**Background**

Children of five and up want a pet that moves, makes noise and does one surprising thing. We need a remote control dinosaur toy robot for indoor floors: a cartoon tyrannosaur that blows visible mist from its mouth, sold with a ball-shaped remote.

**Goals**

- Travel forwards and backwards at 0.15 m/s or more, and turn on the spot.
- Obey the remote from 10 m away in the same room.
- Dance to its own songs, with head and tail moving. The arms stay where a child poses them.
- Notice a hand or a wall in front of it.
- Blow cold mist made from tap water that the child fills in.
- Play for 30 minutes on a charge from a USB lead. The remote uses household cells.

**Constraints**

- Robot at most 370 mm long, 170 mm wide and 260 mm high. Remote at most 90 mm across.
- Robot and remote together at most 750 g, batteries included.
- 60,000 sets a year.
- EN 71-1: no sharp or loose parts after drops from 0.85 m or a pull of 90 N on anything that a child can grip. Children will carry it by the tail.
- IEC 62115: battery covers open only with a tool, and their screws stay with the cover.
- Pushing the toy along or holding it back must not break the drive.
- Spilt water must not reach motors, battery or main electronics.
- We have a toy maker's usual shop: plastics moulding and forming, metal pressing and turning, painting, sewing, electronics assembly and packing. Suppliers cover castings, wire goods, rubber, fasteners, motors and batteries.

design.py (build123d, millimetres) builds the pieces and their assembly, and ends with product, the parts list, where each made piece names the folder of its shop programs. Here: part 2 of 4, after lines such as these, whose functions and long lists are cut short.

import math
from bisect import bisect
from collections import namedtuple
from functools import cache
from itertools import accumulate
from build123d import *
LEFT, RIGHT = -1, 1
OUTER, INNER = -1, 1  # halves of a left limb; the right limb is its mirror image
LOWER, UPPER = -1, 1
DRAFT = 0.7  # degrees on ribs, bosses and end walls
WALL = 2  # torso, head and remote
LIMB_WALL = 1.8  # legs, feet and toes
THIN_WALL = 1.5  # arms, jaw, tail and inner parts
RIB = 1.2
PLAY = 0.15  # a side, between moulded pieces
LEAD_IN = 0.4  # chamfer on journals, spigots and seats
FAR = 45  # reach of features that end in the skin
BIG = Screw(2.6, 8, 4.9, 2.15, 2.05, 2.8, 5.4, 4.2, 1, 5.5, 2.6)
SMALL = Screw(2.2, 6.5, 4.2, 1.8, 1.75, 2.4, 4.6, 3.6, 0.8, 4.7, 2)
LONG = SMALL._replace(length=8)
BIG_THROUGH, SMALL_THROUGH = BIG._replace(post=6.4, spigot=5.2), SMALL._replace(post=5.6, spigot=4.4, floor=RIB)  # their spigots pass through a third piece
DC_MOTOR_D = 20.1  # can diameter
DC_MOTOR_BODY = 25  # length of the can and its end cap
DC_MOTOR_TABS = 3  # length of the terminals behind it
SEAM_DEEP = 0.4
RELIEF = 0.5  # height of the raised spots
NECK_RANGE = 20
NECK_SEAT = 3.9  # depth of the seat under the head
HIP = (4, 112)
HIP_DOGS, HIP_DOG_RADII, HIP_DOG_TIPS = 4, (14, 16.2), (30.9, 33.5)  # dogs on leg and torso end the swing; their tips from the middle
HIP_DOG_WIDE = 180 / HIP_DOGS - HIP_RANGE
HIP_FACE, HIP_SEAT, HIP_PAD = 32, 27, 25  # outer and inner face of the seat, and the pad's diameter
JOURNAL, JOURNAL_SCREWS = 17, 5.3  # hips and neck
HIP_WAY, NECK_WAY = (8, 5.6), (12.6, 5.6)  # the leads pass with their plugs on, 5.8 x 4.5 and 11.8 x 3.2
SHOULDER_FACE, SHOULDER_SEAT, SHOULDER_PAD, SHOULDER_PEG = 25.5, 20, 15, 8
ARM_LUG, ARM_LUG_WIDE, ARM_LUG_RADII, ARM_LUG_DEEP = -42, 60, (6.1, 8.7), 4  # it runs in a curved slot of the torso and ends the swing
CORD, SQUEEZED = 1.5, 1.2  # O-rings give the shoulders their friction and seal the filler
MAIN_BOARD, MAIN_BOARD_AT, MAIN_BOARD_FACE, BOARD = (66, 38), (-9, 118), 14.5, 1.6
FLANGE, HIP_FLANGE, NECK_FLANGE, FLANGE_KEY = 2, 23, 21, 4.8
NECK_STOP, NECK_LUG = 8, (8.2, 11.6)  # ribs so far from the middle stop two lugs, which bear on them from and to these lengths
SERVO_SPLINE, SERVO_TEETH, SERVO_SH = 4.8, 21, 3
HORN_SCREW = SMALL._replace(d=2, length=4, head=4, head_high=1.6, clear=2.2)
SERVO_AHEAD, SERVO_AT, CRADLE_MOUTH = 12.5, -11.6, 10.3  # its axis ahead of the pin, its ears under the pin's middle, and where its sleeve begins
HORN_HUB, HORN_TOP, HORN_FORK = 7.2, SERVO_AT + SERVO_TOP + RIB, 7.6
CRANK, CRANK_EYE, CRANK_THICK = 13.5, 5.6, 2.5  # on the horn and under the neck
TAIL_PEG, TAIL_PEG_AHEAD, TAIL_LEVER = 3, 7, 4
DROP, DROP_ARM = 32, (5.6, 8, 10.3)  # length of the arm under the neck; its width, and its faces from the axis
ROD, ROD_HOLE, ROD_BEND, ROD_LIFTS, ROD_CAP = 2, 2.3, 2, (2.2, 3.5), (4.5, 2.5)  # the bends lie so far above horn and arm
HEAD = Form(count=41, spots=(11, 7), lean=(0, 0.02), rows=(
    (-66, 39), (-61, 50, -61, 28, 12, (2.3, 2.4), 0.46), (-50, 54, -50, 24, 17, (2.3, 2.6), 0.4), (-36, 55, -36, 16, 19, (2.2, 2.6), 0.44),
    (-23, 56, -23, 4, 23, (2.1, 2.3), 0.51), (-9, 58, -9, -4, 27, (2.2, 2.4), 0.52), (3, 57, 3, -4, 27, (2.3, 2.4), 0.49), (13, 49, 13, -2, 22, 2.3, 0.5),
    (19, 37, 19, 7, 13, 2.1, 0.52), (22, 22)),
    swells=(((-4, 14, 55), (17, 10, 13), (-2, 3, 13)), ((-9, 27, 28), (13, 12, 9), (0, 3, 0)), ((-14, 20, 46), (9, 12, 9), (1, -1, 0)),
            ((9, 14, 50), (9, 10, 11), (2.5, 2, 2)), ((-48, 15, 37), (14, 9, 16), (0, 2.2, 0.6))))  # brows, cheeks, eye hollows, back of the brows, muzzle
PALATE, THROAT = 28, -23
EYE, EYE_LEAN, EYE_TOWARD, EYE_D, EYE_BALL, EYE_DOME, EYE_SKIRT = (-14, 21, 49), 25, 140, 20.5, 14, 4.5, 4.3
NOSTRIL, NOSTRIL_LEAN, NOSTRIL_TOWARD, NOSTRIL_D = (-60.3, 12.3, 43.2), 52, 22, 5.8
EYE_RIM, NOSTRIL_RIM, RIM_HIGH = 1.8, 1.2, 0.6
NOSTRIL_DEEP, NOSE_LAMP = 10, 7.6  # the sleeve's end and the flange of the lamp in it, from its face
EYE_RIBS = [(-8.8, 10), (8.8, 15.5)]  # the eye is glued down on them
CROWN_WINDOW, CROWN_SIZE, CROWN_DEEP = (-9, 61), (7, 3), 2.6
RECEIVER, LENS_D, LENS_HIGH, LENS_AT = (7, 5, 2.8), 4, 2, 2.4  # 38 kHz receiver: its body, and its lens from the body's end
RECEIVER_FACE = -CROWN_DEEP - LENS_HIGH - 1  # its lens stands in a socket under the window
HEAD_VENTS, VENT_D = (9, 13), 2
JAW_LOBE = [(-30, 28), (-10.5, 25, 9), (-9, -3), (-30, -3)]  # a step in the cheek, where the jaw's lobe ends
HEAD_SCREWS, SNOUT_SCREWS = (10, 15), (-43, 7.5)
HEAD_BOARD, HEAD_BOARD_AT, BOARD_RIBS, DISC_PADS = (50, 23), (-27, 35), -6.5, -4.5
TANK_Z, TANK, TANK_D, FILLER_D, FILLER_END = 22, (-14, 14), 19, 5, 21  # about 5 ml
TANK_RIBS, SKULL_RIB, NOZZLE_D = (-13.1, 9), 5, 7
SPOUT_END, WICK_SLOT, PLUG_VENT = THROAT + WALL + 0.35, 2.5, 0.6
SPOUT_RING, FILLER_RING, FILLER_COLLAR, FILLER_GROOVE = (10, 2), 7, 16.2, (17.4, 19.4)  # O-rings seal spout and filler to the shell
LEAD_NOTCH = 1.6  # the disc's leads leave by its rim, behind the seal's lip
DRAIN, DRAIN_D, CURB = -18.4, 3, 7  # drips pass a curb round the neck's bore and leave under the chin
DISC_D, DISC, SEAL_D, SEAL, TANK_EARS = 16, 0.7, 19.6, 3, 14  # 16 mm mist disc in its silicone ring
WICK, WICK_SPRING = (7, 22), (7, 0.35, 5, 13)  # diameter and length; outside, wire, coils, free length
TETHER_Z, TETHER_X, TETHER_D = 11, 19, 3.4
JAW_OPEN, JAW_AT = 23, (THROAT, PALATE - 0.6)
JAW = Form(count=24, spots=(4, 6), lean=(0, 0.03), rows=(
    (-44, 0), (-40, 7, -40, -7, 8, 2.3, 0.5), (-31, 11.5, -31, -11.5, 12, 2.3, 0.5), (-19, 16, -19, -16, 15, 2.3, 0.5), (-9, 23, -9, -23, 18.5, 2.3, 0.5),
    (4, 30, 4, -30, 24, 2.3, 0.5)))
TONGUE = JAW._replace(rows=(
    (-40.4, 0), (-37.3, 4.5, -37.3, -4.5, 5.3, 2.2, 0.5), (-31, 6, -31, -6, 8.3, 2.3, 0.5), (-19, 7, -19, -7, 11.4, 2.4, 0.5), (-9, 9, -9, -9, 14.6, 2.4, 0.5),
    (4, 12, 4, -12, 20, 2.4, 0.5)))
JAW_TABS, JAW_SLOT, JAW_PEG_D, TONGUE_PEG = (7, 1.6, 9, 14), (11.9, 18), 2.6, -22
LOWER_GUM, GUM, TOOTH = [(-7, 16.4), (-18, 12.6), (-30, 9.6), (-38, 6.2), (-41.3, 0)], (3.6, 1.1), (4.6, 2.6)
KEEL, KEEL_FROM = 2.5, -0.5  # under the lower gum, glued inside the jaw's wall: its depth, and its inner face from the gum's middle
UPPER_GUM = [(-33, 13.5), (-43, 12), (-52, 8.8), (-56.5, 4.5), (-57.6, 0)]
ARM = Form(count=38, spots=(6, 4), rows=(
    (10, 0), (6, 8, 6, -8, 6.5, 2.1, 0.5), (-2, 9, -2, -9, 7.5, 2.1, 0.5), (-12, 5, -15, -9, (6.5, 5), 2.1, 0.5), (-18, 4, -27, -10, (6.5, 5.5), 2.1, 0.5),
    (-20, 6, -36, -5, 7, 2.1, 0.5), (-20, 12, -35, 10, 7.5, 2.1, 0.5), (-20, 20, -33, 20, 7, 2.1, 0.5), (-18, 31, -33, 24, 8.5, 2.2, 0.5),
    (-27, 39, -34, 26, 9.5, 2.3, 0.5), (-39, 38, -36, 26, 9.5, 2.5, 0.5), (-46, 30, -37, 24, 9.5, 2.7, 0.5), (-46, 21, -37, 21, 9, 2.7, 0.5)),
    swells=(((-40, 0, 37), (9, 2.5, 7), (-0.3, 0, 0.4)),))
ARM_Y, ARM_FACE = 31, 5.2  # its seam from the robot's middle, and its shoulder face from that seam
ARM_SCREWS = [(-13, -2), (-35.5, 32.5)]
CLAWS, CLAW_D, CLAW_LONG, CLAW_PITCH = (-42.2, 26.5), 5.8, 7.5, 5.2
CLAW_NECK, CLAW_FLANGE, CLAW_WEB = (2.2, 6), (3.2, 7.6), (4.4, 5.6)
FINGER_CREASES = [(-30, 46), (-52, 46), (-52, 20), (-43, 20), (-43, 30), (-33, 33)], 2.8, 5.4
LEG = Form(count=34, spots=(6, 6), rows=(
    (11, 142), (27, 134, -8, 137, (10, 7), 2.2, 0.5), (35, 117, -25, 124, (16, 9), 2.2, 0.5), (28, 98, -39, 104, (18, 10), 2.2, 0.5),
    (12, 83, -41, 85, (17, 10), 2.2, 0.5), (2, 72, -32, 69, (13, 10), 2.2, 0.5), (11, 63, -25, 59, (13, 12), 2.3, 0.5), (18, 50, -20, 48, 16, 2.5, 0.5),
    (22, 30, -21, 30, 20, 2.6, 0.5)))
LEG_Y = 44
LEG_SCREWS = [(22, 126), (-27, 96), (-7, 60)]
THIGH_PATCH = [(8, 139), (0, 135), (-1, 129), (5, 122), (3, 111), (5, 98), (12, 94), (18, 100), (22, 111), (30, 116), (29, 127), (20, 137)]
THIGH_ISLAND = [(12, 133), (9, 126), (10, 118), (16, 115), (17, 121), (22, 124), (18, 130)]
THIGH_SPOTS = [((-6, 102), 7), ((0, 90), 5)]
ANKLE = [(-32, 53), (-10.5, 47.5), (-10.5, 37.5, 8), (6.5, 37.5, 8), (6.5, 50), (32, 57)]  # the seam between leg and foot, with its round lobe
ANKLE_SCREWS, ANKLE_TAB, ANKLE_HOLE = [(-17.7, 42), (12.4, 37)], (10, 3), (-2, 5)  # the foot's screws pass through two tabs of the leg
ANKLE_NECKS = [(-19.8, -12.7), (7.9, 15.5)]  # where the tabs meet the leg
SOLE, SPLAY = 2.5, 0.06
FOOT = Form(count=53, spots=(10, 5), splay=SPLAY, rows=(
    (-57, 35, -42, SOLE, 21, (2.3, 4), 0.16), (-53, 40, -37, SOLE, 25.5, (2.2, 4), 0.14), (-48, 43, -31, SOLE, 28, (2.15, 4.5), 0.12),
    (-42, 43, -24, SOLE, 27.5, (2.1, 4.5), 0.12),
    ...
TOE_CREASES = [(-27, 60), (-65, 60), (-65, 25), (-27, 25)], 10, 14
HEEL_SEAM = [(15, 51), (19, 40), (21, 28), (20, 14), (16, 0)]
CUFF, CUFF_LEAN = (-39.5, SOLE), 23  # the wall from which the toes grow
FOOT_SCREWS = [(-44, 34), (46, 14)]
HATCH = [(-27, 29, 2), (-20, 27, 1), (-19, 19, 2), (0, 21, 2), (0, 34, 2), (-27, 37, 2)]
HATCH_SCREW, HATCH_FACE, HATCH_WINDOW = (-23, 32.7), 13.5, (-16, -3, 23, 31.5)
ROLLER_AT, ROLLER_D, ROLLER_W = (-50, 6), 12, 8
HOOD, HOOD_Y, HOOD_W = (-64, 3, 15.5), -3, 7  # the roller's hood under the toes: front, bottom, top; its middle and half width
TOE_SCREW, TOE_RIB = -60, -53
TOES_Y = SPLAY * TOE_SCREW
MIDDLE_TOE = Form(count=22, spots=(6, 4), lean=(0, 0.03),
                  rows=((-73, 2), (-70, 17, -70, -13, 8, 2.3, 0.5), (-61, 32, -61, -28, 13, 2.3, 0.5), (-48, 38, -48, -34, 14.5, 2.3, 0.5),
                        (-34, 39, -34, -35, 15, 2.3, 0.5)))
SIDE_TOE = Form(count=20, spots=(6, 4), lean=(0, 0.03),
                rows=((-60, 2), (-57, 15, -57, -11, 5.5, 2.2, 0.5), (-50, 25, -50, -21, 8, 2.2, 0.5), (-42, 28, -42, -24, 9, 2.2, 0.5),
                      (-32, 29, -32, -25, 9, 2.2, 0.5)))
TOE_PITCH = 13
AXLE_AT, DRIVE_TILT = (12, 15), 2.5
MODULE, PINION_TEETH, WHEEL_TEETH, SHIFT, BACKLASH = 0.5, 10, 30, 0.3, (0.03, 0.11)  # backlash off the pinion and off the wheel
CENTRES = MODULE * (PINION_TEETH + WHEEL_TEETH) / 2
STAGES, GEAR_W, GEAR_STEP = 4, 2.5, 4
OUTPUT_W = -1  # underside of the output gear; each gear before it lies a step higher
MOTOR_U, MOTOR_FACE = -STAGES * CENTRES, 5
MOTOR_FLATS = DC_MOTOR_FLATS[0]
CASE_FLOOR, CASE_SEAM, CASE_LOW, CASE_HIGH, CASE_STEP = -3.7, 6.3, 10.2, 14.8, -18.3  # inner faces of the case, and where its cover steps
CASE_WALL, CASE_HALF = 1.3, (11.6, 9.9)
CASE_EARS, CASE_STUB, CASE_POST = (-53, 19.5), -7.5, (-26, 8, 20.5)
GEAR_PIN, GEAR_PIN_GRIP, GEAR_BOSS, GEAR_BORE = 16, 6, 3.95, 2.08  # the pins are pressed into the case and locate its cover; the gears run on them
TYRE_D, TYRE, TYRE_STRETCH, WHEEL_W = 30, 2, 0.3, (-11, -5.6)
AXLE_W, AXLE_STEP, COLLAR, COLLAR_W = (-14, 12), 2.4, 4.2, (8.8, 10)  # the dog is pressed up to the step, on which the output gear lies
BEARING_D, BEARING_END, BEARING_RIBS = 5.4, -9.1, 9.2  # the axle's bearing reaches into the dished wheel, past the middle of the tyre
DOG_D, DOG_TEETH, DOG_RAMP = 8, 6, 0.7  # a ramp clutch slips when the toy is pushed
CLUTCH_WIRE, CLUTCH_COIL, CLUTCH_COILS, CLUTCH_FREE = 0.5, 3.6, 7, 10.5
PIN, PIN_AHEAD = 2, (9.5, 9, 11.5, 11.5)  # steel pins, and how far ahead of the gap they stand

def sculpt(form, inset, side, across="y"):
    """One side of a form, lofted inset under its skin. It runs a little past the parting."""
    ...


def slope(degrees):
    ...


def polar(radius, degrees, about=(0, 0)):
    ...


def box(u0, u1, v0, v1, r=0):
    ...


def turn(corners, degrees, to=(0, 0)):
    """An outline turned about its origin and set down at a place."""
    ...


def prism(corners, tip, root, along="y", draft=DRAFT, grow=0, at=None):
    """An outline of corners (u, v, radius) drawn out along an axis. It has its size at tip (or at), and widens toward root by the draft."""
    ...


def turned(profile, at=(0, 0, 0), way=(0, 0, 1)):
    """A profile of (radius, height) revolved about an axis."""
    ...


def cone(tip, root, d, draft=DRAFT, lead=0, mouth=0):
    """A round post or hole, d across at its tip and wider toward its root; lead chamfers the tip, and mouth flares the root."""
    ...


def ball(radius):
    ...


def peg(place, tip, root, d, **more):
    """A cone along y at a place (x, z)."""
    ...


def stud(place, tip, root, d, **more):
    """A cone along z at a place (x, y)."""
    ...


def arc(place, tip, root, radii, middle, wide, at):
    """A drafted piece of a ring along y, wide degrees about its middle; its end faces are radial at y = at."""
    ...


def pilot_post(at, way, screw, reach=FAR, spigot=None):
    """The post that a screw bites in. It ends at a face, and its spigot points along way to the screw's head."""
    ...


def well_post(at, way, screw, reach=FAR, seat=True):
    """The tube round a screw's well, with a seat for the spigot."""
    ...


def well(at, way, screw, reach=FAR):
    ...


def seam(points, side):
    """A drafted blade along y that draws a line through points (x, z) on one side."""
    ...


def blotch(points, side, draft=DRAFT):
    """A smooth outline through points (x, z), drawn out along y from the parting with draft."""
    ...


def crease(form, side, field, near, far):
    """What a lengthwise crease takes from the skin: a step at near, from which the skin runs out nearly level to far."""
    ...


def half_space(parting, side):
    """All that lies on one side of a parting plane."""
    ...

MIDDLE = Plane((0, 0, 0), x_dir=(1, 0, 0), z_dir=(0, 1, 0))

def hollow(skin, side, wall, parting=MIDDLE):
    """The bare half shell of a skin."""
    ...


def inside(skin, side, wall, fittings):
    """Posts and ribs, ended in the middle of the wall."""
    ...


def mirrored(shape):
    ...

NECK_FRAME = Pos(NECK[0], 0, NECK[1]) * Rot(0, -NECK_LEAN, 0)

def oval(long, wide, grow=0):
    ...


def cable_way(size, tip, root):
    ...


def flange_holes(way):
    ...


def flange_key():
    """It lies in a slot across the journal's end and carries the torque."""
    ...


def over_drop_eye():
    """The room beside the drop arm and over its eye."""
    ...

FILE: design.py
def make_neck_flange():  # holds the head in its seat; the lugs end the turn, and the rod hooks into the drop arm
    edge = turn([(x, NECK_STOP) for x in NECK_LUG], -NECK_RANGE)
    lug = [(x, -y) for x, y in edge] + edge[::-1]
    wide, inner, outer = DROP_ARM
    with BuildPart() as flange:
        with BuildSketch():
            Circle(NECK_FLANGE / 2)
            Polygon(*lug, *((-x, -y) for x, y in lug), align=None)
        extrude(amount=FLANGE)
        add(flange_key())
        add(prism(box(-wide / 2, wide / 2, -outer - 1, -inner), DROP + CRANK_THICK, 0, "z", draft=0.55))
        with BuildSketch(Plane.XY.offset(DROP)):
            SlotCenterPoint((0, -CRANK + 1.2), (0, -CRANK), CRANK_EYE - 0.1)
            with Locations((0, -CRANK)):
                Circle(ROD_HOLE / 2, mode=Mode.SUBTRACT)
        extrude(amount=CRANK_THICK)
        add([over_drop_eye(), *flange_holes(NECK_WAY)], mode=Mode.SUBTRACT)
    return flange.part


def servo_frame():
    return link_frame(0) * Pos(-SERVO_AHEAD, 0, SERVO_AT) * Rot(0, 0, -90)


def horn_frame():
    return link_frame(0) * Pos(-SERVO_AHEAD, 0, HORN_TOP)


def spline(low, high, grow=0):
    """The servo's 21 teeth."""
    corners = [polar(SERVO_SPLINE / 2 + grow - 0.25 * (k % 2), 180 * k / SERVO_TEETH) for k in range(2 * SERVO_TEETH)]
    return prism(corners, low, high, "z", draft=0)


def make_servo_horn():
    reach, slot = SERVO_AHEAD - TAIL_PEG_AHEAD, TAIL_PEG + 0.2
    with BuildPart() as horn:
        with BuildSketch():
            with Locations((HORN_FORK / 2, 0)):
                RectangleRounded(HORN_FORK, HORN_HUB - 0.2, 0.8)
            SlotCenterPoint((0, CRANK / 2), (0, CRANK), CRANK_EYE)
            SlotCenterPoint((HORN_FORK, 0), (reach - 0.1, 0), slot, mode=Mode.SUBTRACT)
            with Locations((0, CRANK)):
                Circle(ROD_HOLE / 2, mode=Mode.SUBTRACT)
        extrude(amount=-CRANK_THICK)
        add(stud((0, 0), 0.5 - SERVO_SH - RIB, 0, HORN_HUB))
        add([spline(-SERVO_SH - RIB, -RIB, 0.02).rotate(Axis.Z, -90), stud((0, 0), -WALL, 1, HORN_SCREW.clear, draft=0)], mode=Mode.SUBTRACT)
    return horn.part


def rod_ends():
    """Places on the horn and on the drop arm, where the rod goes in."""
    return horn_frame() * Pos(0, CRANK, 0), NECK_FRAME * Pos(0, CRANK, -NECK_SEAT - DROP)


def rod_corners():
    """Seen from the horn's end."""
    tip, (rear, front) = -CRANK_THICK - 0.3 - ROD_CAP[1], rod_ends()
    return [(rear.inverse() * end * Pos(0, 0, z)).position for end, z in ((rear, tip), (rear, ROD_LIFTS[0]), (front, ROD_LIFTS[1]), (front, tip))]


def make_neck_rod():
    corners = rod_corners()
    with BuildPart() as rod:
        with BuildLine() as path:
            FilletPolyline(*corners, radius=ROD_BEND)
        with BuildSketch(Plane.XY.offset(corners[0].Z)):
            Circle(ROD / 2)
        sweep(path=path.wires()[0])
    return rod.part


def make_rod_cap():  # pressed on flush with the rod's end
    with BuildPart() as cap:
        Cylinder(ROD_CAP[0] / 2, ROD_CAP[1], align=(Align.CENTER, Align.CENTER, Align.MIN))
        add(shaft_bore(0, ROD_CAP[1], ROD - 0.08), mode=Mode.SUBTRACT)
    return cap.part


HEAD_PARTING = Plane((HEAD.rows[0][0], 0, HEAD.rows[0][1]), x_dir=(88, 0, -17), z_dir=(17, 0, 88))
JAW_FRAME = Pos(JAW_AT[0], 0, JAW_AT[1]) * Rot(0, -JAW_OPEN, 0)


def head_seam(x):
    return HEAD_PARTING.origin.Z + (x - HEAD_PARTING.origin.X) * HEAD_PARTING.x_dir.Z / HEAD_PARTING.x_dir.X


def gaze(at, toward, side):
    """The plane of a seat in the head's side: its z looks out, and its y is the way that the face leans."""
    lean, out = Vector(*polar(1, toward)).rotate(Axis.X, 90), Vector(0, side, 0)
    return Plane((at[0], side * at[1], at[2]), x_dir=lean.cross(out), z_dir=out)


def nostril(side):
    """The plane of a nostril's seat: its z looks ahead, and its y is the way that the face leans."""
    (out, up), ahead = polar(1, NOSTRIL_TOWARD), Vector(-1, 0, 0)
    return Plane((NOSTRIL[0], side * NOSTRIL[1], NOSTRIL[2]), x_dir=Vector(0, side * out, up).cross(ahead), z_dir=ahead)


def leaning(lean, lift=0):
    return Plane.XY.rotated((-lean, 0, 0)).offset(lift)


def slab(lean, low, high):
    return half_space(leaning(lean, low), UPPER) & half_space(leaning(lean, high), LOWER)


def mouth(inset):
    """All that lies under the palate and ahead of the throat, or under the neck's face."""
    return prism([(-90, PALATE), (THROAT, PALATE), (THROAT + PALATE * slope(1), 0), (40, 0), (40, -30), (-90, -30)], -FAR, FAR, draft=0, grow=inset)


@cache
def head_skin(inset, side):
    return sculpt(HEAD, inset, side, "z") - mouth(inset)


def head_posts():
    """Each screw's place on the lower post and the gap up to the upper post; the snout's screws hold the board between them."""
    rear = [((HEAD_SCREWS[0], y, head_seam(HEAD_SCREWS[0])), 0) for y in (-HEAD_SCREWS[1], HEAD_SCREWS[1])]
    return rear + [((SNOUT_SCREWS[0], y, HEAD_BOARD_AT[1]), BOARD) for y in (-SNOUT_SCREWS[1], SNOUT_SCREWS[1])]


def head_screw(gap):
    return LONG._replace(floor=RIB) if gap else BIG


def filler_seat():
    """The bore for the tank's neck, with the groove of its O-ring."""
    r, (front, rear) = FILLER_D / 2 + RIB + PLAY, FILLER_GROOVE
    groove = r - 0.1 + SQUEEZED
    return turned([(0, TANK[1]), (r, TANK[1]), (r, front), (groove, front), (groove, rear), (r, rear), (r, FILLER_END + 4), (0, FILLER_END + 4)],
                  (0, 0, TANK_Z), (1, 0, 0))


def filler_collar(side):
    """It thickens the wall round the groove and stops the tank."""
    half = FILLER_D / 2 + 2 * RIB + CORD
    return prism(box(FILLER_COLLAR, FILLER_END + 4, -half, half, 1), TANK_Z - 2 * side, TANK_Z + side * FAR, "z", at=TANK_Z) & half_space(HEAD_PARTING, side)


def tank_rib(x, side):
    rib = prism(box(x - RIB / 2, x + RIB / 2, -9, 9), TANK_Z + side * 3, TANK_Z + side * FAR, "z", draft=0.55)
    return rib - cone((x + 2, 0, TANK_Z), (x - 2, 0, TANK_Z), TANK_D + 2 * (TANK[1] - x) * slope(0.5) + 0.1, draft=0)


def eye_seat(side, grow=0):
    return gaze(EYE, EYE_TOWARD, side) * (stud((0, 0), -12, 40, EYE_D + 2 * grow, draft=0.55) & slab(EYE_LEAN, -EYE_SKIRT, 60))


def skull_cuts():
    """What the core forms, what the cavity forms, and the side cores with their ways out."""
    wells = [prism(turn(oval(*CROWN_SIZE, 0.05), 0, (CROWN_WINDOW[0], 0)), CROWN_WINDOW[1] - 6, 75, "z", draft=0),
             *(stud((x, 0), 40, 75, VENT_D, draft=0) for x in HEAD_VENTS)]
    slides = []
    for side in (LEFT, RIGHT):
        slides += [(eye_seat(side), Vector(0, side, 0)), (nostril(side) * stud((0, 0), -NOSTRIL_DEEP, 40, NOSTRIL_D + 0.14, draft=0.55), Vector(-1, 0, 0))]
    return [filler_seat()], wells, slides


def skull_rims(side):
    """The raised rims round an eye and a nostril."""
    flare = stud((0, 0), 8, -20, NOSTRIL_D + 2 * NOSTRIL_RIM, draft=0.55) & slab(NOSTRIL_LEAN, -20, 0)
    return [(eye_seat(side, EYE_RIM) & sculpt(HEAD, -RIM_HIGH, UPPER, "z")) - sculpt(HEAD, WALL / 2, UPPER, "z"),
            nostril(side) * flare - sculpt(HEAD, WALL / 2, UPPER, "z")]


def make_skull():
    fittings = [pilot_post(Vector(at) + Vector(0, 0, gap), (0, 0, -1), head_screw(gap), spigot=0 if gap else None) for at, gap in head_posts()]
    fittings += [prism(box(EYE[0] + x - RIB / 2, EYE[0] + x + RIB / 2, *sorted((side * y, side * FAR))), EYE[2] - 3, 75, "z") for x, y in EYE_RIBS
                 for side in (LEFT, RIGHT)]
    openings, wells, slides = skull_cuts()
    with BuildPart() as skull:
        add(hollow(head_skin, UPPER, WALL, HEAD_PARTING))
        add([*skull_rims(LEFT), *skull_rims(RIGHT)])
        add(inside(head_skin, UPPER, WALL, [*fittings, tank_rib(SKULL_RIB, UPPER), filler_collar(UPPER)]))
        add([*openings, *wells, *(cut for cut, way in slides)], mode=Mode.SUBTRACT)
    return skull.part


HEAD_JOURNAL = Rot(180, 0, 0), 0, NECK_SEAT


def throat_cuts():
    frame, face, end = HEAD_JOURNAL
    wells = [*(well(at, (0, 0, -1), head_screw(gap)) for at, gap in head_posts()), *journal_holes(frame, end, NECK_WAY), stud((DRAIN, 0), 6.5, -20, DRAIN_D)]
    ahead = lambda y, z, d: cone((THROAT + WALL + 0.6, y, z), (THROAT - 75, y, z), d, draft=0.55)
    slides = [ahead(0, TANK_Z, NOZZLE_D), *(prism(box(y - JAW_TABS[1] / 2, y + JAW_TABS[1] / 2, *JAW_SLOT), THROAT + WALL + 0.6, THROAT - 75, "x", grow=0.05)
                                            for y in (-JAW_TABS[0], JAW_TABS[0]))]
    tether = cone((TETHER_X - 5, 0, TETHER_Z), (TETHER_X + 50, 0, TETHER_Z), TETHER_D - 0.1, draft=0.55)
    return [filler_seat(), journal(*HEAD_JOURNAL)[1]], wells, [*((cut, Vector(-1, 0, 0)) for cut in slides), (tether, Vector(1, 0, 0))]


def make_throat():
    fittings = [well_post(at, (0, 0, -1), head_screw(gap), seat=not gap) for at, gap in head_posts()]
    fittings += [*(tank_rib(x, LOWER) for x in TANK_RIBS), filler_collar(LOWER), stud((0, 0), CURB, 0, JOURNAL + 0.4)]
    fittings += [prism(box(THROAT + 0.4, THROAT + WALL - 0.4, y - 2, y + 2), HEAD_BOARD_AT[1], PALATE + 1, "z") for y in (-8, 8)]  # under the board
    fittings += [prism(box(BOARD_RIBS - RIB / 2, BOARD_RIBS + RIB / 2, y - 1.5, y + 1.5), HEAD_BOARD_AT[1], 0, "z", draft=0.55) for y in (-11.6, 11.6)]
    openings, wells, slides = throat_cuts()
    with BuildPart() as throat:
        add(hollow(head_skin, LOWER, WALL, HEAD_PARTING))
        add(prism(JAW_LOBE, -FAR, FAR, draft=0) - sculpt(HEAD, SEAM_DEEP, LOWER, "z"), mode=Mode.SUBTRACT)
        add(inside(head_skin, LOWER, WALL, fittings))
        add(journal(*HEAD_JOURNAL)[0])
        add([*openings, *wells, *(cut for cut, way in slides)], mode=Mode.SUBTRACT)
    return throat.part


def eyeball(inset):
    centre = leaning(EYE_LEAN, EYE_DOME - EYE_BALL).origin
    return Pos(centre) * ball(EYE_BALL - inset).rotate(Axis.Y, 90).rotate(Axis.X, 180) & stud((0, 0), 10, -12, EYE_D - 0.3 - 2 * inset, draft=0.55)


def make_eye():
    with BuildPart() as eye:
        add(eyeball(0) & slab(EYE_LEAN, -EYE_SKIRT, 20))
        add(eyeball(RIB), mode=Mode.SUBTRACT)
    return eye.part


def make_nostril_window():  # an opaque sleeve: the lamp in it sees ahead only, and black glue closes it behind
    with BuildPart() as sleeve:
        add(stud((0, 0), -NOSTRIL_DEEP, 8, NOSTRIL_D, draft=0.55, lead=0.2) & slab(NOSTRIL_LEAN, -20, 0))
        add([stud((0, 0), -NOSE_LAMP - 0.1, 8, 3.05, draft=0.55), stud((0, 0), -NOSE_LAMP, -NOSTRIL_DEEP, 3.9, draft=0)], mode=Mode.SUBTRACT)
    return sleeve.part


def make_crown_window():  # it leads light from all sides down to the receiver
    long, wide = CROWN_SIZE
    with BuildPart() as pane:
        add(prism(oval(long, wide), 0.3, -CROWN_DEEP - 0.5, "z", draft=0.55, at=-3))
        fillet(pane.faces().sort_by(Axis.Z)[-1].edges(), 0.6)
        add(prism(oval(long + 1.4, LENS_D + 2 * RIB), -CROWN_DEEP, RECEIVER_FACE, "z"))  # flange and socket
        add(stud((0, 0), RECEIVER_FACE + LENS_HIGH + 0.1, RECEIVER_FACE, LENS_D + 0.1, mouth=0.2), mode=Mode.SUBTRACT)
    return pane.part


def behind_jaw(inset):
    return JAW_FRAME.inverse() * prism([(THROAT - slope(1) * 12, PALATE + 12), (THROAT + slope(1) * (PALATE + 20), -20), (20, -20), (20, PALATE + 12)], -FAR,
                                       FAR, draft=0, grow=inset + 0.03)


@cache
def jaw_skin(inset, side):
    return sculpt(JAW, inset, LOWER, "z") - behind_jaw(inset)


def jaw_tabs():
    """Two wedges under the slanted rear wall; they are glued in slots of the throat."""
    y, wide, top, bottom = JAW_TABS
    rear = -top * slope(JAW_OPEN)
    return [prism(box(rear - 4, rear, at - wide / 2, at + wide / 2), -bottom, -top + 1, "z", at=-top) - jaw_skin(THIN_WALL / 2, LOWER) for at in (-y, y)]


def mist_notch():
    return JAW_FRAME.inverse() * prism(box(-NOZZLE_D / 2 - 1, NOZZLE_D / 2 + 1, TANK_Z - NOZZLE_D / 2 - 0.3, PALATE + 3, 3), THROAT - 3,
                                       THROAT + 2, "x", draft=0)


def make_jaw():
    with BuildPart() as jaw:
        add(hollow(jaw_skin, LOWER, THIN_WALL, Plane.XY))
        add((stud((TONGUE_PEG, 0), -7.2, -20, SMALL.post) - stud((TONGUE_PEG, 0), -20, -7.2, JAW_PEG_D + 0.08, draft=0,
            mouth=0.3)) & jaw_skin(THIN_WALL / 2, LOWER))
        add(jaw_tabs())
        add(mist_notch(), mode=Mode.SUBTRACT)
    return jaw.part


def make_tongue():
    with BuildPart() as tongue:
        add((sculpt(TONGUE, 0, LOWER, "z") & half_space(Plane.XY, LOWER)) - sculpt(TONGUE, RIB + 0.05, LOWER, "z"))
        add(stud((TONGUE_PEG, 0), -10.2, -2, JAW_PEG_D, draft=0, lead=0.3) - sculpt(TONGUE, RIB / 2, LOWER, "z"))
        add(prism(box(-5.5, 10, -30, 30), -20, 5, "z", draft=0), mode=Mode.SUBTRACT)
    return tongue.part


def gum_line(gum):
    return Edge.make_spline([Vector(x, y) for x, y in gum + [(x, -y) for x, y in gum[-2::-1]]])


def gum_strip(gum, inner, outer, high):
    """A band between two distances from the gum's middle, outward."""
    line = gum_line(gum)
    banks = [[line @ (k / 30) + (line % (k / 30)).cross(Vector(0, 0, out)) for k in range(31)] for out in (outer, inner)]
    rim = [*(Edge.make_spline(bank) for bank in banks), *(Edge.make_line(banks[0][end], banks[1][end]) for end in (0, -1))]
    return Solid.extrude(Face(Wire(rim)), (0, 0, high))


def teeth(gum, count, spare):
    """A strip round the mouth with a row of blunt teeth; spare is left bare at each end."""
    line = gum_line(gum)
    with BuildPart() as tooth:
        with BuildSketch(Plane.XZ):
            with BuildLine():
                Polyline((0, GUM[1] + TOOTH[1]), (0, 0), (TOOTH[0] / 2, 0), (TOOTH[0] / 2, 0.6))
                Spline((TOOTH[0] / 2, 0.6), (TOOTH[0] / 3, GUM[1] + TOOTH[1] * 0.6), (0, GUM[1] + TOOTH[1]), tangents=((-0.1, 1), (-1, 0)))
            make_face()
        revolve(axis=Axis.Z)
    with BuildPart() as strip:
        add(gum_strip(gum, -GUM[0] / 2, GUM[0] / 2, GUM[1]))
        with Locations(*[line @ ((spare + (line.length - 2 * spare) * k / (count - 1)) / line.length) for k in range(count)]):
            add(tooth.part)
    return strip.part


def make_lower_teeth():
    with BuildPart() as strip:
        add(teeth(LOWER_GUM, 11, 5))
        add(gum_strip(LOWER_GUM, KEEL_FROM, GUM[0], -KEEL) & jaw_skin(THIN_WALL + 0.04, LOWER))
    return strip.part


def make_upper_teeth():
    return teeth(UPPER_GUM, 9, 6)


# The tank's pieces are drawn with z along its axis, from the nozzle back to the filler.
TANK_FRAME = Plane((0, 0, TANK_Z), x_dir=(0, 1, 0), z_dir=(1, 0, 0)).location
LID_FACE = TANK[0] - THIN_WALL
DISC_FACE = LID_FACE - (SEAL - 0.4) / 2 + DISC / 2
WICK_END, TANK_FLOOR = DISC_FACE + WICK[1], TANK[1] - THIN_WALL


def make_tank():
    r, neck, cup, taper = TANK_D / 2, FILLER_D / 2, WICK_SPRING[0] / 2 + 0.1, (TANK[1] - TANK[0]) * slope(0.5)
    with BuildPart() as tank:
        with BuildSketch(Plane.XZ):
            Polygon((r + taper - THIN_WALL + 0.2, TANK[0]), (r + taper, TANK[0]), (r, TANK[1] - 1), (r - 1, TANK[1]), (neck + 2.3, TANK[1]),
                    (neck + 2.27, FILLER_COLLAR - 0.1), (neck + RIB + 0.06, FILLER_COLLAR - 0.1), (neck + RIB, FILLER_END), (neck + 0.3, FILLER_END),
                    (neck, FILLER_END - 0.3), (neck - 0.08, TANK_FLOOR), (cup, TANK_FLOOR), (cup + 0.05, TANK_FLOOR - 2), (cup + 1.05, TANK_FLOOR - 2),
                    (cup + 1.1, TANK_FLOOR), (r - THIN_WALL, TANK_FLOOR),
                    (r + taper - THIN_WALL, TANK[0] + 0.2), align=None)
        revolve(axis=Axis.Z)
    return tank.part


def tank_plate(low, high):
    with BuildSketch(Plane.XY.offset(low)) as plate:
        Circle(SEAL_D / 2 + RIB + 0.1)
        SlotCenterToCenter(2 * TANK_EARS, 6)
    return Solid.extrude(plate.sketch.face(), (0, 0, high - low))


def make_tank_lid():  # its tube guides the wick
    seat, bore = TANK_D / 2 + (TANK[1] - TANK[0]) * slope(0.5) - THIN_WALL - 0.05, WICK[0] / 2 + 0.1
    with BuildPart() as lid:
        add(tank_plate(LID_FACE, TANK[0]))
        add(turned([(seat - 1, TANK[0] - 0.5), (seat, TANK[0] - 0.5), (seat - 0.03, TANK[0] + 1.2), (seat - 0.3, TANK[0] + 1.5), (seat - 1, TANK[0] + 1.5)]))
        add(stud((0, 0), TANK[0] + 9, TANK[0] - 0.5, 2 * (bore + RIB)))
        add([stud((x, 0), TANK[0] + 4.5, TANK[0] - 0.5, SMALL.post) for x in (-TANK_EARS, TANK_EARS)])
        add([stud((0, 0), LID_FACE, TANK[0] + 9, 2 * bore, draft=0.55, mouth=0.3),
             *(stud((x, 0), TANK[0] + 5, LID_FACE, SMALL.pilot - 0.1, draft=0.55, mouth=0.2) for x in (-TANK_EARS, TANK_EARS))], mode=Mode.SUBTRACT)
        add(prism(box(-WICK_SLOT / 2, WICK_SLOT / 2, -bore - 2, bore + 2), TANK[0], TANK[0] + 10, "z"), mode=Mode.SUBTRACT)  # lets the last water reach the wick
    return lid.part


def lead_notch():
    return prism(box(-LEAD_NOTCH / 2, LEAD_NOTCH / 2, SEAL_D / 2 - 1, SEAL_D), LID_FACE - SEAL - RIB, LID_FACE, "z")


def make_disc_retainer():
    seat = LID_FACE - SEAL + 0.4
    with BuildPart() as retainer:
        add(tank_plate(LID_FACE - THIN_WALL, LID_FACE))
        add(stud((0, 0), seat - RIB, LID_FACE - 0.5, SEAL_D + 2 * RIB))
        add(stud((0, 0), SPOUT_END, seat, NOZZLE_D + 0.4 + 2 * RIB))  # the spout leads the mist to the nozzle
        add([stud((0, 0), seat, LID_FACE, SEAL_D + 0.2, mouth=0.2), stud((0, 0), seat + 1, SPOUT_END, NOZZLE_D + 0.2)], mode=Mode.SUBTRACT)
        add([stud((x, 0), seat, LID_FACE + 1, SMALL.clear, draft=0) for x in (-TANK_EARS, TANK_EARS)], mode=Mode.SUBTRACT)
        add(lead_notch(), mode=Mode.SUBTRACT)
    return retainer.part


def make_mist_disc():
    with BuildPart() as disc:
        add(stud((0, 0), DISC_FACE - DISC, DISC_FACE, DISC_D, draft=0))
        add(stud((0, 0), DISC_FACE - DISC, DISC_FACE - 0.1, NOZZLE_D + 0.8, draft=0), mode=Mode.SUBTRACT)  # the perforated foil lies inside the piezo ring
    return disc.part


def make_disc_seal():
    low, r, bore = LID_FACE - SEAL + 0.2, SEAL_D / 2, DISC_D / 2 - 2.5
    with BuildPart() as seal:
        with BuildSketch(Plane.XZ):
            Polygon((bore, low), (r, low), (r, low + SEAL), (bore, low + SEAL), (bore, DISC_FACE), (DISC_D / 2, DISC_FACE), (DISC_D / 2, DISC_FACE - DISC),
                    (bore, DISC_FACE - DISC), align=None)
        revolve(axis=Axis.Z)
        add(prism(box(-LEAD_NOTCH / 2, LEAD_NOTCH / 2, bore + RIB, SEAL_D), DISC_FACE - DISC, low, "z", draft=0), mode=Mode.SUBTRACT)
    return seal.part


def make_wick():
    with BuildPart() as wick:
        Cylinder(WICK[0] / 2, WICK[1], align=(Align.CENTER, Align.CENTER, Align.MIN))
    return wick.part


def make_wick_spring():
    return coil_spring(*WICK_SPRING[:2], TANK_FLOOR - WICK_END)


def make_filler_plug():
    cap, anchor = FILLER_END + 3.5, TETHER_X + 4
    with BuildPart() as plug:
        r = FILLER_D / 2
        lips = [(r + out, h + up) for h in (-4.2, -1.8) for out, up in ((-0.1, -0.7), (0.32, 0), (0.32, 0.4), (-0.1, 1))]
        add(turned([(0, -5.2), (r - 0.5, -5.2), *lips, (r - 0.1, 1), (4.3, 1), (4.3, 2.7), (3.5, 3.5), (0, 3.5)], (FILLER_END, 0, TANK_Z), (1, 0, 0)))
        add(prism(box(FILLER_END - 6, FILLER_END + 0.5, TANK_Z - PLUG_VENT / 2, TANK_Z + PLUG_VENT / 2), r - 0.5, r + 1, draft=3), mode=Mode.SUBTRACT)  # lets air in and is too fine for water
        r = TETHER_D / 2
        add(turned([(0, -7.5), (r - 0.4, -7.5), (r + 1, -5.2), (r + 1, -4.6), (r, -4.6), (r, 1.6), (3, 1.6), (3, 3.4), (2.4, 4), (0, 4)],
                   (TETHER_X, 0, TETHER_Z), (1, 0, 0)))
        with BuildLine() as strap:
            Spline((cap - 1, 0, TANK_Z + 1), (cap + 4.5, 0, TANK_Z - 3), (cap + 3, 0, TETHER_Z + 1), (anchor - 1, 0, TETHER_Z),
                   tangents=((1, 0, 0.1), (-1, 0, 0.1)))
        with BuildSketch(Plane(strap.line @ 0, x_dir=(0, 1, 0), z_dir=strap.line % 0)):
            Ellipse(2.2, 1.25)
        sweep(path=strap.line)
    return plug.part


@cache
def arm_skin(inset, side):
    x, z = CLAWS
    return sculpt(ARM, inset, side) - prism(box(x - 12, x + 6.6, z - 9, z), -6 * side, 15 * side, grow=inset, at=0, draft=1)


def arm_cuts(side):
    x, z = CLAWS
    openings = [prism(box(x - CLAW_NECK[0] / 2, x + CLAW_NECK[0] / 2, z - 0.5, z + THIN_WALL + 0.3), side * (CLAW_NECK[1] / 2 + 0.1), -side, grow=0.08)]
    if side == OUTER:
        return openings, []
    end = ARM_Y - SHOULDER_SEAT + 0.05
    return openings, [*(well((x, 0, z), (0, 1, 0), SMALL, 15) for x, z in ARM_SCREWS),
                      peg((0, 0), end - BIG.length, end, BIG.pilot - 0.1, draft=0.55, mouth=0.3)]


def arm_half(side):
    post = pilot_post if side == OUTER else well_post
    fittings = [post((x, 0, z), (0, 1, 0), SMALL, 15) for x, z in ARM_SCREWS]
    openings, wells = arm_cuts(side)
    end, face = ARM_Y - SHOULDER_SEAT + 0.05, ARM_Y - SHOULDER_FACE
    with BuildPart() as half:
        add(hollow(arm_skin, side, THIN_WALL))
        add(crease(ARM, side, *FINGER_CREASES), mode=Mode.SUBTRACT)
        add(inside(arm_skin, side, THIN_WALL, fittings))
        if side == INNER:  # flat shoulder face with the peg and the lug
            add(peg((0, 0), ARM_FACE - THIN_WALL, 9, 34, draft=0) & arm_skin(THIN_WALL / 2, side))
            add(peg((0, 0), ARM_FACE, 12, 28, draft=45), mode=Mode.SUBTRACT)
            add(peg((0, 0), end, ARM_FACE - 0.5, SHOULDER_PEG - 0.1, draft=0.55, lead=LEAD_IN))
            add(peg((0, 0), 1.2, ARM_FACE - 0.5, BIG.post))
            room = arm_skin(THIN_WALL / 2, side) & half_space(MIDDLE.offset(ARM_FACE - 0.5), OUTER)
            add(arc((0, 0), face + ARM_LUG_DEEP, 0, ARM_LUG_RADII, ARM_LUG, ARM_LUG_WIDE, face) - room)
        add(openings + wells, mode=Mode.SUBTRACT)
    return half.part


@cache
def make_left_outer_arm():
    return arm_half(OUTER)


@cache
def make_left_inner_arm():
    return arm_half(INNER)


def make_right_outer_arm():
    return mirrored(make_left_outer_arm())


def make_right_inner_arm():
    return mirrored(make_left_inner_arm())


def make_claws():
    r, half, deep = CLAW_D / 2, CLAW_WEB[0] / 2, CLAW_WEB[1]
    with BuildPart() as claw:
        with BuildSketch(Plane.XZ):
            with BuildLine():
                Polyline((0, -CLAW_LONG), (0, -0.2), (r, -0.2))
                Spline((r, -0.2), (r * 0.8, -CLAW_LONG * 0.68), (0, -CLAW_LONG), tangents=((0, -1), (-1, 0)))
            make_face()
        revolve(axis=Axis.Z)
    with BuildPart() as claws:
        with GridLocations(0, CLAW_PITCH, 1, 3):
            add(claw.part)
        add(prism([(-half, -0.2), (half, -0.2), (half, -deep, half - 0.1), (-half, -deep, half - 0.1)], -CLAW_PITCH, CLAW_PITCH, draft=0))
        with Locations((0, 0, THIN_WALL / 2)):
            Box(*CLAW_NECK, THIN_WALL + 1)
        with Locations((0, 0, THIN_WALL + 0.2 + RIB / 2)):
            Box(*CLAW_FLANGE, RIB)
    return claws.part


def ankle_cut(way, inset, side):
    """All that lies above (way 1) or below (way -1) the ankle seam."""
    level = 47 + way * 25
    return prism([*ANKLE, (ANKLE[-1][0], level), (ANKLE[0][0], level)], -14 * side, 30 * side, grow=inset + PLAY / 2, at=0)


@cache
def leg_skin(inset, side):
    return sculpt(LEG, inset, side) - ankle_cut(-1, inset, side)


def ankle_hole():
    return stud((ANKLE_HOLE[0], 0), 33, 42, ANKLE_HOLE[1], draft=0)


def journal(frame, face, end):
    """A hollow journal along the frame's z, from a pad's face to its end, with two posts for the flange's screws: the solid, and the room in it."""
    room = stud((0, 0), end - THIN_WALL, face - CURB,
                JOURNAL - 2 * THIN_WALL - 0.3).cut(*(stud((0, y), face - CURB - 1, end, SMALL.post) for y in (-JOURNAL_SCREWS, JOURNAL_SCREWS)))
    return frame * stud((0, 0), end, face - 0.5, JOURNAL - 0.1, draft=0.55, lead=LEAD_IN), frame * room


def journal_holes(frame, end, way):
    return [frame * cable_way(way, end - THIN_WALL - 0.2, end + 1),
            frame * prism(box(-JOURNAL / 2 - 1, JOURNAL / 2 + 1, -FLANGE_KEY / 2 - 0.1, FLANGE_KEY / 2 + 0.1), end - THIN_WALL - 0.1, end + 1, "z"),
            *(frame * stud((0, y), end - SMALL.length + FLANGE - 1.6, end, SMALL.pilot - 0.1, draft=0.55, mouth=0.2)
              for y in (-JOURNAL_SCREWS, JOURNAL_SCREWS))]


HIP_FRAME = Plane((HIP[0], 0, HIP[1]), x_dir=(0, 0, -1), z_dir=(0, 1, 0)).location
HIP_JOURNAL = LEG_Y - HIP_FACE - 0.2, LEG_Y - HIP_SEAT + PLAY


def leg_cuts(side):
    if side == OUTER:
        return [ankle_hole()], []
    return [ankle_hole(), journal(HIP_FRAME, *HIP_JOURNAL)[1]], [*(well((x, 0, z), (0, 1, 0), BIG, 20) for x, z in LEG_SCREWS),
        *journal_holes(HIP_FRAME, HIP_JOURNAL[1], HIP_WAY)]


def ankle_tab(at, neck):
    (x, z), r = at, ANKLE_TAB[0] / 2
    return [(x - r, z - r, r - 0.5), (x + r, z - r, r - 0.5), *([(x + r, z + 2.5), (neck[1], z + 5.5)] if x + r > neck[1] + PLAY else []), (neck[1], 55),
            (neck[0], 55), (neck[0], z + 5.5), (x - r, z + 2.5)]

def leg_half(side):
    post = pilot_post if side == OUTER else well_post
    fittings = [post((x, 0, z), (0, 1, 0), BIG, 20) for x, z in LEG_SCREWS]
    if side == INNER:  # webs over the ankle's tabs
        fittings += [prism(box(x - RIB / 2, x + RIB / 2, 45, 56), 0, 20, draft=0.55) for x in (sum(neck) / 2 for neck in ANKLE_NECKS)]
    openings, wells = leg_cuts(side)
    with BuildPart() as half:
        add(hollow(leg_skin, side, LIMB_WALL))
        add(inside(leg_skin, side, LIMB_WALL, fittings))
        if side == OUTER:
            spots = [blotch(THIGH_PATCH, side) - blotch(THIGH_ISLAND, side, -DRAFT), *(peg(at, 0, -FAR, d, draft=0) for at, d in THIGH_SPOTS)]
            add([(spot & sculpt(LEG, -RELIEF, side)) - sculpt(LEG, SEAM_DEEP, side) for spot in spots])
        else:
            add(peg(HIP, HIP_JOURNAL[0], 5, HIP_PAD - 3, draft=3) - leg_skin(LIMB_WALL / 2, side))
            add(journal(HIP_FRAME, *HIP_JOURNAL)[0])
            add([arc(HIP, LEG_Y - HIP_DOG_TIPS[0], 4, HIP_DOG_RADII, 360 * k / HIP_DOGS, HIP_DOG_WIDE, LEG_Y - HIP_FACE) - leg_skin(LIMB_WALL / 2, side)
                 for k in range(HIP_DOGS)])
            for at, neck in zip(ANKLE_SCREWS, ANKLE_NECKS):
                add((prism(ankle_tab(at, neck), ANKLE_TAB[1], 0, at=0) & ankle_cut(-1, LIMB_WALL / 2, side)) - peg(at, ANKLE_TAB[1] + 1, -1,
                    BIG_THROUGH.spigot + 0.1))
        add(openings + wells, mode=Mode.SUBTRACT)
    return half.part


@cache
def make_left_outer_leg():
    return leg_half(OUTER)


@cache
def make_left_inner_leg():
    return leg_half(INNER)


def make_right_outer_leg():
    return mirrored(make_left_outer_leg())


def make_right_inner_leg():
    return mirrored(make_left_inner_leg())


FOOT_PARTING = Plane((0, 0, 0), x_dir=(1, SPLAY, 0), z_dir=(-SPLAY, 1, 0))


def cuff_cut(way, grow, side):
    """All that lies ahead of (way -1) or behind (way 1) the foot's front wall."""
    return prism(turn(box(*sorted((0, way * 60)), -40, 70), CUFF_LEAN, CUFF), -35 * side, 35 * side, grow=grow, at=HOOD_Y, draft=DRAFT * (way < 0))


@cache
def foot_skin(inset, side):
    return sculpt(FOOT, inset, side).cut(cuff_cut(-1, inset, side), ankle_cut(1, inset, side))


def hood(side, inset):
    front, bottom, top = HOOD
    rear = lambda z: CUFF[0] - (z - CUFF[1]) * slope(CUFF_LEAN) + (-0.3 if inset else 1.2)
    low = bottom - 3 * bool(inset)
    return prism([(front + inset, low), (rear(low), low), (rear(top - inset), top - inset), (front + inset, top - inset, 2 - inset)],
                 HOOD_Y + side * (HOOD_W - inset), HOOD_Y - side * 3)


def foot_posts():
    """Where each screw's post ends in the outer half, the tab that lies on it, and the screw."""
    return [((x, SPLAY * x, z), 0, BIG) for x, z in FOOT_SCREWS] + [((x, 0, z), ANKLE_TAB[1], BIG_THROUGH) for x, z in ANKLE_SCREWS]


def foot_wells():
    return [(x, y + tab, z) for (x, y, z), tab, screw in foot_posts()]


def drive_spot(u, v=0):
    """A place on the gear case, as (x, z) in the foot."""
    return turn([(u, v)], -DRIVE_TILT, AXLE_AT)[0]


def foot_cuts(side):
    openings = [
        ankle_hole(), hood(side, THIN_WALL), stud((TOE_SCREW, TOES_Y), HOOD[2] - 3, HOOD[2] + 1, SMALL.clear, draft=0),
        peg(ROLLER_AT, HOOD_Y + side * (HOOD_W + 0.1), HOOD_Y, PIN + 0.1, draft=0)]
    for (x, z), neck in zip(ANKLE_SCREWS, ANKLE_NECKS):
        reach = (ANKLE_TAB[1] + PLAY, -3) if side == INNER else (-PLAY, 3)
        if side == INNER or x > 0:
            openings.append(prism(box(*neck, z + BIG.well / 2 + RIB + 0.2, 56), *reach, grow=PLAY))
    half = math.sqrt((TYRE_D / 2 + 1) ** 2 - (AXLE_AT[1] - SOLE - 3.5) ** 2)
    if side == OUTER:
        return [*openings, prism(box(AXLE_AT[0] - half, AXLE_AT[0] + half, 0, SOLE + 4.5), WHEEL_W[0] - 0.8, 4, draft=2)], []
    x, z = drive_spot(CASE_POST[0], -CASE_POST[1])
    openings.append(peg(drive_spot(CASE_EARS[0]), CASE_SEAM + THIN_WALL, -5, 6.2))  # room for the gear case's ear
    return openings, [*(well(at, (0, 1, 0), BIG) for at in foot_wells()), well((x, CASE_POST[2], z), (0, 1, 0), SMALL._replace(floor=THIN_WALL))]


def hatch_seat():
    """The sunk field of the hatch, and the counterbore under its screw."""
    return [prism(HATCH, 5, 35, grow=PLAY, draft=0) - sculpt(FOOT, RIB + PLAY, INNER), peg(HATCH_SCREW, HATCH_FACE, 35, SMALL.well + 2 + 2 * PLAY)]


def foot_half(side):
    out = side * FAR
    ears = [drive_spot(u) for u in CASE_EARS]
    if side == OUTER:
        fittings = [pilot_post(at, (0, 1, 0), screw, 30, tab + screw.spigot_high) for at, tab, screw in foot_posts()]
        fittings += [peg(at, CASE_STUB + 2, out, SMALL.post + 2.6) - peg(at, CASE_STUB, CASE_STUB + 2, SMALL.post + 0.15, mouth=0.3) - peg(at, out, 0, 2.4,
            draft=0.55) for at in ears]  # seats of the gear case
        fittings += [peg(drive_spot(MOTOR_U), MOTOR_FACE - DC_MOTOR_BODY - DC_MOTOR_TABS / 2 - 0.1, out, 4)]  # behind the motor
    else:
        fittings = [well_post((x, y + tab, z), (0, 1, 0), screw) for (x, y, z), tab, screw in foot_posts()]
        fittings += [peg(at, CASE_SEAM + THIN_WALL, out, SMALL.well + 2.4) - peg(at, 26, 0, SMALL.well - 0.2, draft=0.55) for at in ears]
        x, z = drive_spot(CASE_POST[0], -CASE_POST[1])
        fittings += [well_post((x, CASE_POST[2], z), (0, 1, 0), SMALL, seat=False)]
        fittings += [peg(HATCH_SCREW, HATCH_FACE - RIB, out, SMALL.well + 4.4), peg(HATCH_SCREW, HATCH_FACE - 6.3, HATCH_FACE, SMALL.post)]
    openings, wells = foot_cuts(side)
    with BuildPart() as half:
        add(hollow(foot_skin, side, LIMB_WALL, FOOT_PARTING))
        add(crease(FOOT, side, *TOE_CREASES), mode=Mode.SUBTRACT)
        add((seam(HEEL_SEAM, side) & half_space(Plane.XY.offset(SOLE + 3), UPPER)) - sculpt(FOOT, SEAM_DEEP, side), mode=Mode.SUBTRACT)
        add(hood(side, 0) & half_space(FOOT_PARTING, side))
        add(inside(foot_skin, side, LIMB_WALL, fittings))
        if side == INNER:
            add((prism(HATCH, 8, 35, grow=RIB, draft=0) & foot_skin(LIMB_WALL / 2, side)) - sculpt(FOOT, 2 * RIB - 0.1, side))
            add(hatch_seat(), mode=Mode.SUBTRACT)
            add([prism(box(*HATCH_WINDOW, 1.5), 12, 35, draft=0), peg(HATCH_SCREW, HATCH_FACE - 7, HATCH_FACE, SMALL.pilot - 0.1, draft=0.55, mouth=0.2)],
                mode=Mode.SUBTRACT)
        add(openings + wells, mode=Mode.SUBTRACT)
        add(peg(ROLLER_AT, HOOD_Y + side * (HOOD_W + RIB + 0.1), HOOD_Y + side * (HOOD_W - 0.3), 5) - openings[3])  # closes the roller pin's seat
    return half.part


@cache
def make_left_outer_foot():
    return foot_half(OUTER)


@cache
def make_left_inner_foot():
    return foot_half(INNER)


def make_right_outer_foot():
    return mirrored(make_left_outer_foot())


def make_right_inner_foot():
    return mirrored(make_left_inner_foot())


def hatch_well():
    return peg(HATCH_SCREW, HATCH_FACE + RIB, 35, SMALL.well)


@cache
def make_left_hatch():
    with BuildPart() as hatch:
        add((prism(HATCH, 8, 35, draft=0) & sculpt(FOOT, 0, INNER)) - sculpt(FOOT, RIB, INNER))
        add(peg(HATCH_SCREW, HATCH_FACE, 35, SMALL.well + 2) & sculpt(FOOT, SEAM_DEEP, INNER))
        add([hatch_well(), peg(HATCH_SCREW, 0, 35, SMALL.clear, draft=0)], mode=Mode.SUBTRACT)
    return hatch.part


def make_right_hatch():
    return mirrored(make_left_hatch())


@cache
def toes(inset):
    return sculpt(MIDDLE_TOE, inset, UPPER, "z").fuse(*(Pos(0, y, 0) * sculpt(SIDE_TOE, inset, UPPER, "z") for y in (-TOE_PITCH, TOE_PITCH)))


def make_toe_cap():
    with BuildPart() as cap:
        add((toes(0) & half_space(Plane.XY.offset(SOLE), UPPER)) - toes(LIMB_WALL))
        add(pilot_post((TOE_SCREW, 0, HOOD[2] + 0.1), (0, 0, -1), SMALL, 20, 0) & sculpt(MIDDLE_TOE, THIN_WALL / 2, UPPER, "z"))
        arch = prism(box(TOE_RIB - 2, TOE_RIB + 2, -HOOD_W - 2.4, HOOD_W + 2.4), HOOD[2] + 0.4, 0, "z")
        add((prism(box(TOE_RIB - RIB / 2, TOE_RIB + RIB / 2, -25, 25), SOLE, FAR, "z", draft=0.55) - arch) & toes(THIN_WALL / 2))  # ties the toes over the hood
        add(cuff_cut(1, 0.02, INNER), mode=Mode.SUBTRACT)
    return cap.part


def make_roller():
    r, half = ROLLER_D / 2, ROLLER_W / 2
    with BuildPart() as roller:
        add(turned([(PIN / 2 + 0.1, -half - 1), (2.3, -half - 1), (2.4, -0.8), (r - 1.6, -0.8), (r - 1.5, -half), (r - 0.8, -half), (r - 0.1, 1 - half), (r, 0),
                    (r - 0.1, half - 1), (r - 0.8, half), (r - 1.5, half), (r - 1.6, 0.8), (2.4, 0.8), (2.3, half + 1), (PIN / 2 + 0.1, half + 1)]))
    return roller.part


def gear_outline(teeth, shift, backlash, first=0):
    """Involute teeth of 20 degrees."""
    pitch = MODULE * teeth / 2
    base, root, tip = pitch * math.cos(math.radians(20)), pitch - MODULE * (1.25 - shift), pitch + MODULE * (1 + shift)
    involute = lambda r: math.tan(a := math.acos(min(base / r, 1))) - a
    half = lambda r: math.degrees((MODULE * (math.pi / 2 + 2 * shift * slope(20)) - backlash) / (2 * pitch) + involute(pitch) - involute(r))
    radii, edges = (root, (root + tip) / 2, tip), []
    for k in range(teeth):
        at = first + 360 * k / teeth
        rise, fall = ([polar(r, at + way * half(r)) for r in radii] for way in (-1, 1))
        edges += [Edge.make_three_point_arc(*rise), Edge.make_line(rise[-1], fall[-1]), Edge.make_three_point_arc(*fall[::-1]),
                  Edge.make_line(fall[0], polar(root, at + 360 / teeth - half(root)))]
    return Face(Wire(edges))


def pinion_outline():
    return gear_outline(PINION_TEETH, SHIFT, BACKLASH[0])


def wheel_outline():
    return gear_outline(WHEEL_TEETH, -SHIFT, BACKLASH[1], 180 / WHEEL_TEETH)


def shaft_bore(low, high, d):
    return turned([(0, low), (d / 2 + 0.25, low), (d / 2, low + 0.25), (d / 2, high - 0.25), (d / 2 + 0.25, high), (0, high)])


def gear_w(stage):
    """Underside of the wheel that stage gears away from the axle."""
    return OUTPUT_W + stage * GEAR_STEP


def make_motor_pinion():
    with BuildPart() as pinion:
        extrude(pinion_outline(), GEAR_W + 1, dir=(0, 0, 1))
        add(shaft_bore(0, GEAR_W + 1, PIN - 0.06), mode=Mode.SUBTRACT)
    return pinion.part


def make_compound_gear():
    with BuildPart() as gear:
        extrude(wheel_outline(), GEAR_W, dir=(0, 0, 1))
        extrude(pinion_outline(), GEAR_STEP + 0.5, dir=(0, 0, -1))
        add(shaft_bore(-GEAR_STEP - 0.5, GEAR_W, GEAR_BORE), mode=Mode.SUBTRACT)
    return gear.part


def dog_teeth(top):
    """Radial ramps on a face, their ridges toward +z."""
    ramp = prism([(-0.85, top - 0.2), (0.85, top - 0.2), (0.25, top + DOG_RAMP), (-0.25, top + DOG_RAMP)], 2.3, DOG_D / 2 - 0.4, "x", draft=0)
    return [ramp.rotate(Axis.Z, 360 * k / DOG_TEETH) for k in range(DOG_TEETH)]


def make_output_gear():
    with BuildPart() as gear:
        extrude(wheel_outline(), GEAR_W, dir=(0, 0, 1))
        add([shaft_bore(0, GEAR_W, AXLE_STEP + 0.08), *dog_teeth(0.02)], mode=Mode.SUBTRACT)
    return gear.part


def make_clutch_dog():
    low = CASE_FLOOR + 0.2 - OUTPUT_W
    with BuildPart() as dog:
        add(stud((0, 0), low, 0, DOG_D, draft=0))
        add(dog_teeth(0))
        add(shaft_bore(low, 0.25, PIN - 0.08), mode=Mode.SUBTRACT)
    return dog.part


def coil_spring(outer, wire, long):  # the room that the coils take as fitted
    with BuildPart() as spring:
        with BuildSketch():
            Circle(outer / 2)
            Circle(outer / 2 - wire, mode=Mode.SUBTRACT)
        extrude(amount=long)
    return spring.part


CLUTCH_FITTED = COLLAR_W[0] - OUTPUT_W - GEAR_W


def make_clutch_spring():
    return coil_spring(CLUTCH_COIL, CLUTCH_WIRE, CLUTCH_FITTED)


def axle_profile():
    r, step, (low, high) = PIN / 2, AXLE_STEP / 2, AXLE_W
    return [(0, low), (r - 0.3, low), (r, low + 0.3), (r, OUTPUT_W), (step, OUTPUT_W), (step, COLLAR_W[0]), (COLLAR / 2 - 0.2, COLLAR_W[0]),
            (COLLAR / 2, COLLAR_W[0] + 0.2), (COLLAR / 2, COLLAR_W[1] - 0.2),
            (COLLAR / 2 - 0.2, COLLAR_W[1]), (r, COLLAR_W[1]), (r, high - 0.3), (r - 0.3, high), (0, high)]


def make_axle():  # knurled under the wheel and the dog
    with BuildPart() as axle:
        with BuildSketch(Plane.XZ):
            Polygon(*axle_profile(), align=None)
        revolve(axis=Axis.Z)
    return axle.part


def rim_profile():
    """The wheel's rim, with a bead that keeps the tyre on."""
    r, (low, high) = TYRE_D / 2 - TYRE, WHEEL_W
    mid = (low + high) / 2
    return [(r - 0.05, low), (r, mid - 0.8), (r + 0.6, mid - 0.5), (r + 0.6, mid + 0.5), (r, mid + 0.8), (r - 0.05, high)]


def make_wheel():  # pressed on until the axle meets the floor of its hub
    r, (low, high) = TYRE_D / 2 - TYRE - RIB - 0.1, WHEEL_W
    web, bore, end = BEARING_END - 0.3, PIN / 2 - 0.03, AXLE_W[0]
    with BuildPart() as wheel:
        with BuildSketch(Plane.XZ):
            Polygon((0, end - RIB), (2.5, end - RIB), (2.55, low - 0.6), (3.2, low), *rim_profile(), (r, high), (r - 0.05, web), (bore + 0.25, web),
                    (bore, web - 0.25), (bore, end), (0, end), align=None)
        revolve(axis=Axis.Z)
    return wheel.part


def make_tyre():
    r, (low, high) = TYRE_D / 2, WHEEL_W
    with BuildPart() as tyre:
        with BuildSketch(Plane.XZ):
            Polygon(*[(u - TYRE_STRETCH, w) for u, w in rim_profile()[::-1]], (r - 0.8, low), (r, low + 1), (r, high - 1), (r - 0.8, high), align=None)
        revolve(axis=Axis.Z)
    return tyre.part


def case_outline(rear=CASE_HALF[1]):
    front, (wide, narrow) = MOTOR_U - MOTOR_FLATS / 2 - CASE_WALL - 0.25, CASE_HALF
    half = wide + (narrow - wide) * (rear - front) / (narrow - front)
    round_end = 8 if rear > 0 else 1.5
    return [(front, -wide, 4), (rear, -half, round_end), (rear, half, round_end), (front, wide, 4)]


def case_ears(low, high):
    return prism(box(CASE_EARS[0] - 2.9, CASE_EARS[1] + 2.9, -2.9, 2.9, 2.8), low, high, "z", draft=0)


def motor_pocket():
    low = CASE_FLOOR - CASE_WALL - 1
    return stud((MOTOR_U, 0), MOTOR_FACE, low, DC_MOTOR_D + 0.1, draft=0.55) & prism(box(MOTOR_U - MOTOR_FLATS / 2, MOTOR_U + MOTOR_FLATS / 2, -15, 15),
        MOTOR_FACE, low, "z", draft=0.55, grow=0.05)


def case_room():
    tower = prism(box(-70, MOTOR_U + MOTOR_FLATS / 2 + CASE_WALL, -20, 20), CASE_SEAM + 1, CASE_FLOOR - 1, "z")
    return prism(case_outline(), CASE_FLOOR, CASE_SEAM, "z", grow=-CASE_WALL, at=CASE_SEAM) - tower


def boss_end(stage, side):
    """Where a bearing of the case (LOWER) or of the cover (UPPER) ends, beside its gear."""
    if not stage:
        return CASE_FLOOR if side == LOWER else CASE_LOW
    return gear_w(stage) + (GEAR_W + 0.2 if side == UPPER else -GEAR_STEP - 0.7)


def pin_foot(stage):
    """The floor of the blind hole into which a gear's pin is pressed."""
    return max(boss_end(stage, LOWER) - GEAR_PIN_GRIP, CASE_FLOOR - 0.3)


def pin_roof(stage):
    return pin_foot(stage) + GEAR_PIN + PLAY


def pin_holes(side):
    """Bores with a lead-in; those of the pins are blind, so that case and cover trap them."""
    far = lambda k: (pin_foot if side == LOWER else pin_roof)(k) if k else side * 20
    return [stud((-k * CENTRES, 0), far(k), boss_end(k, side), PIN - 0.03 if k and side == LOWER else GEAR_BORE, draft=0, mouth=0.3) for k in range(STAGES)]
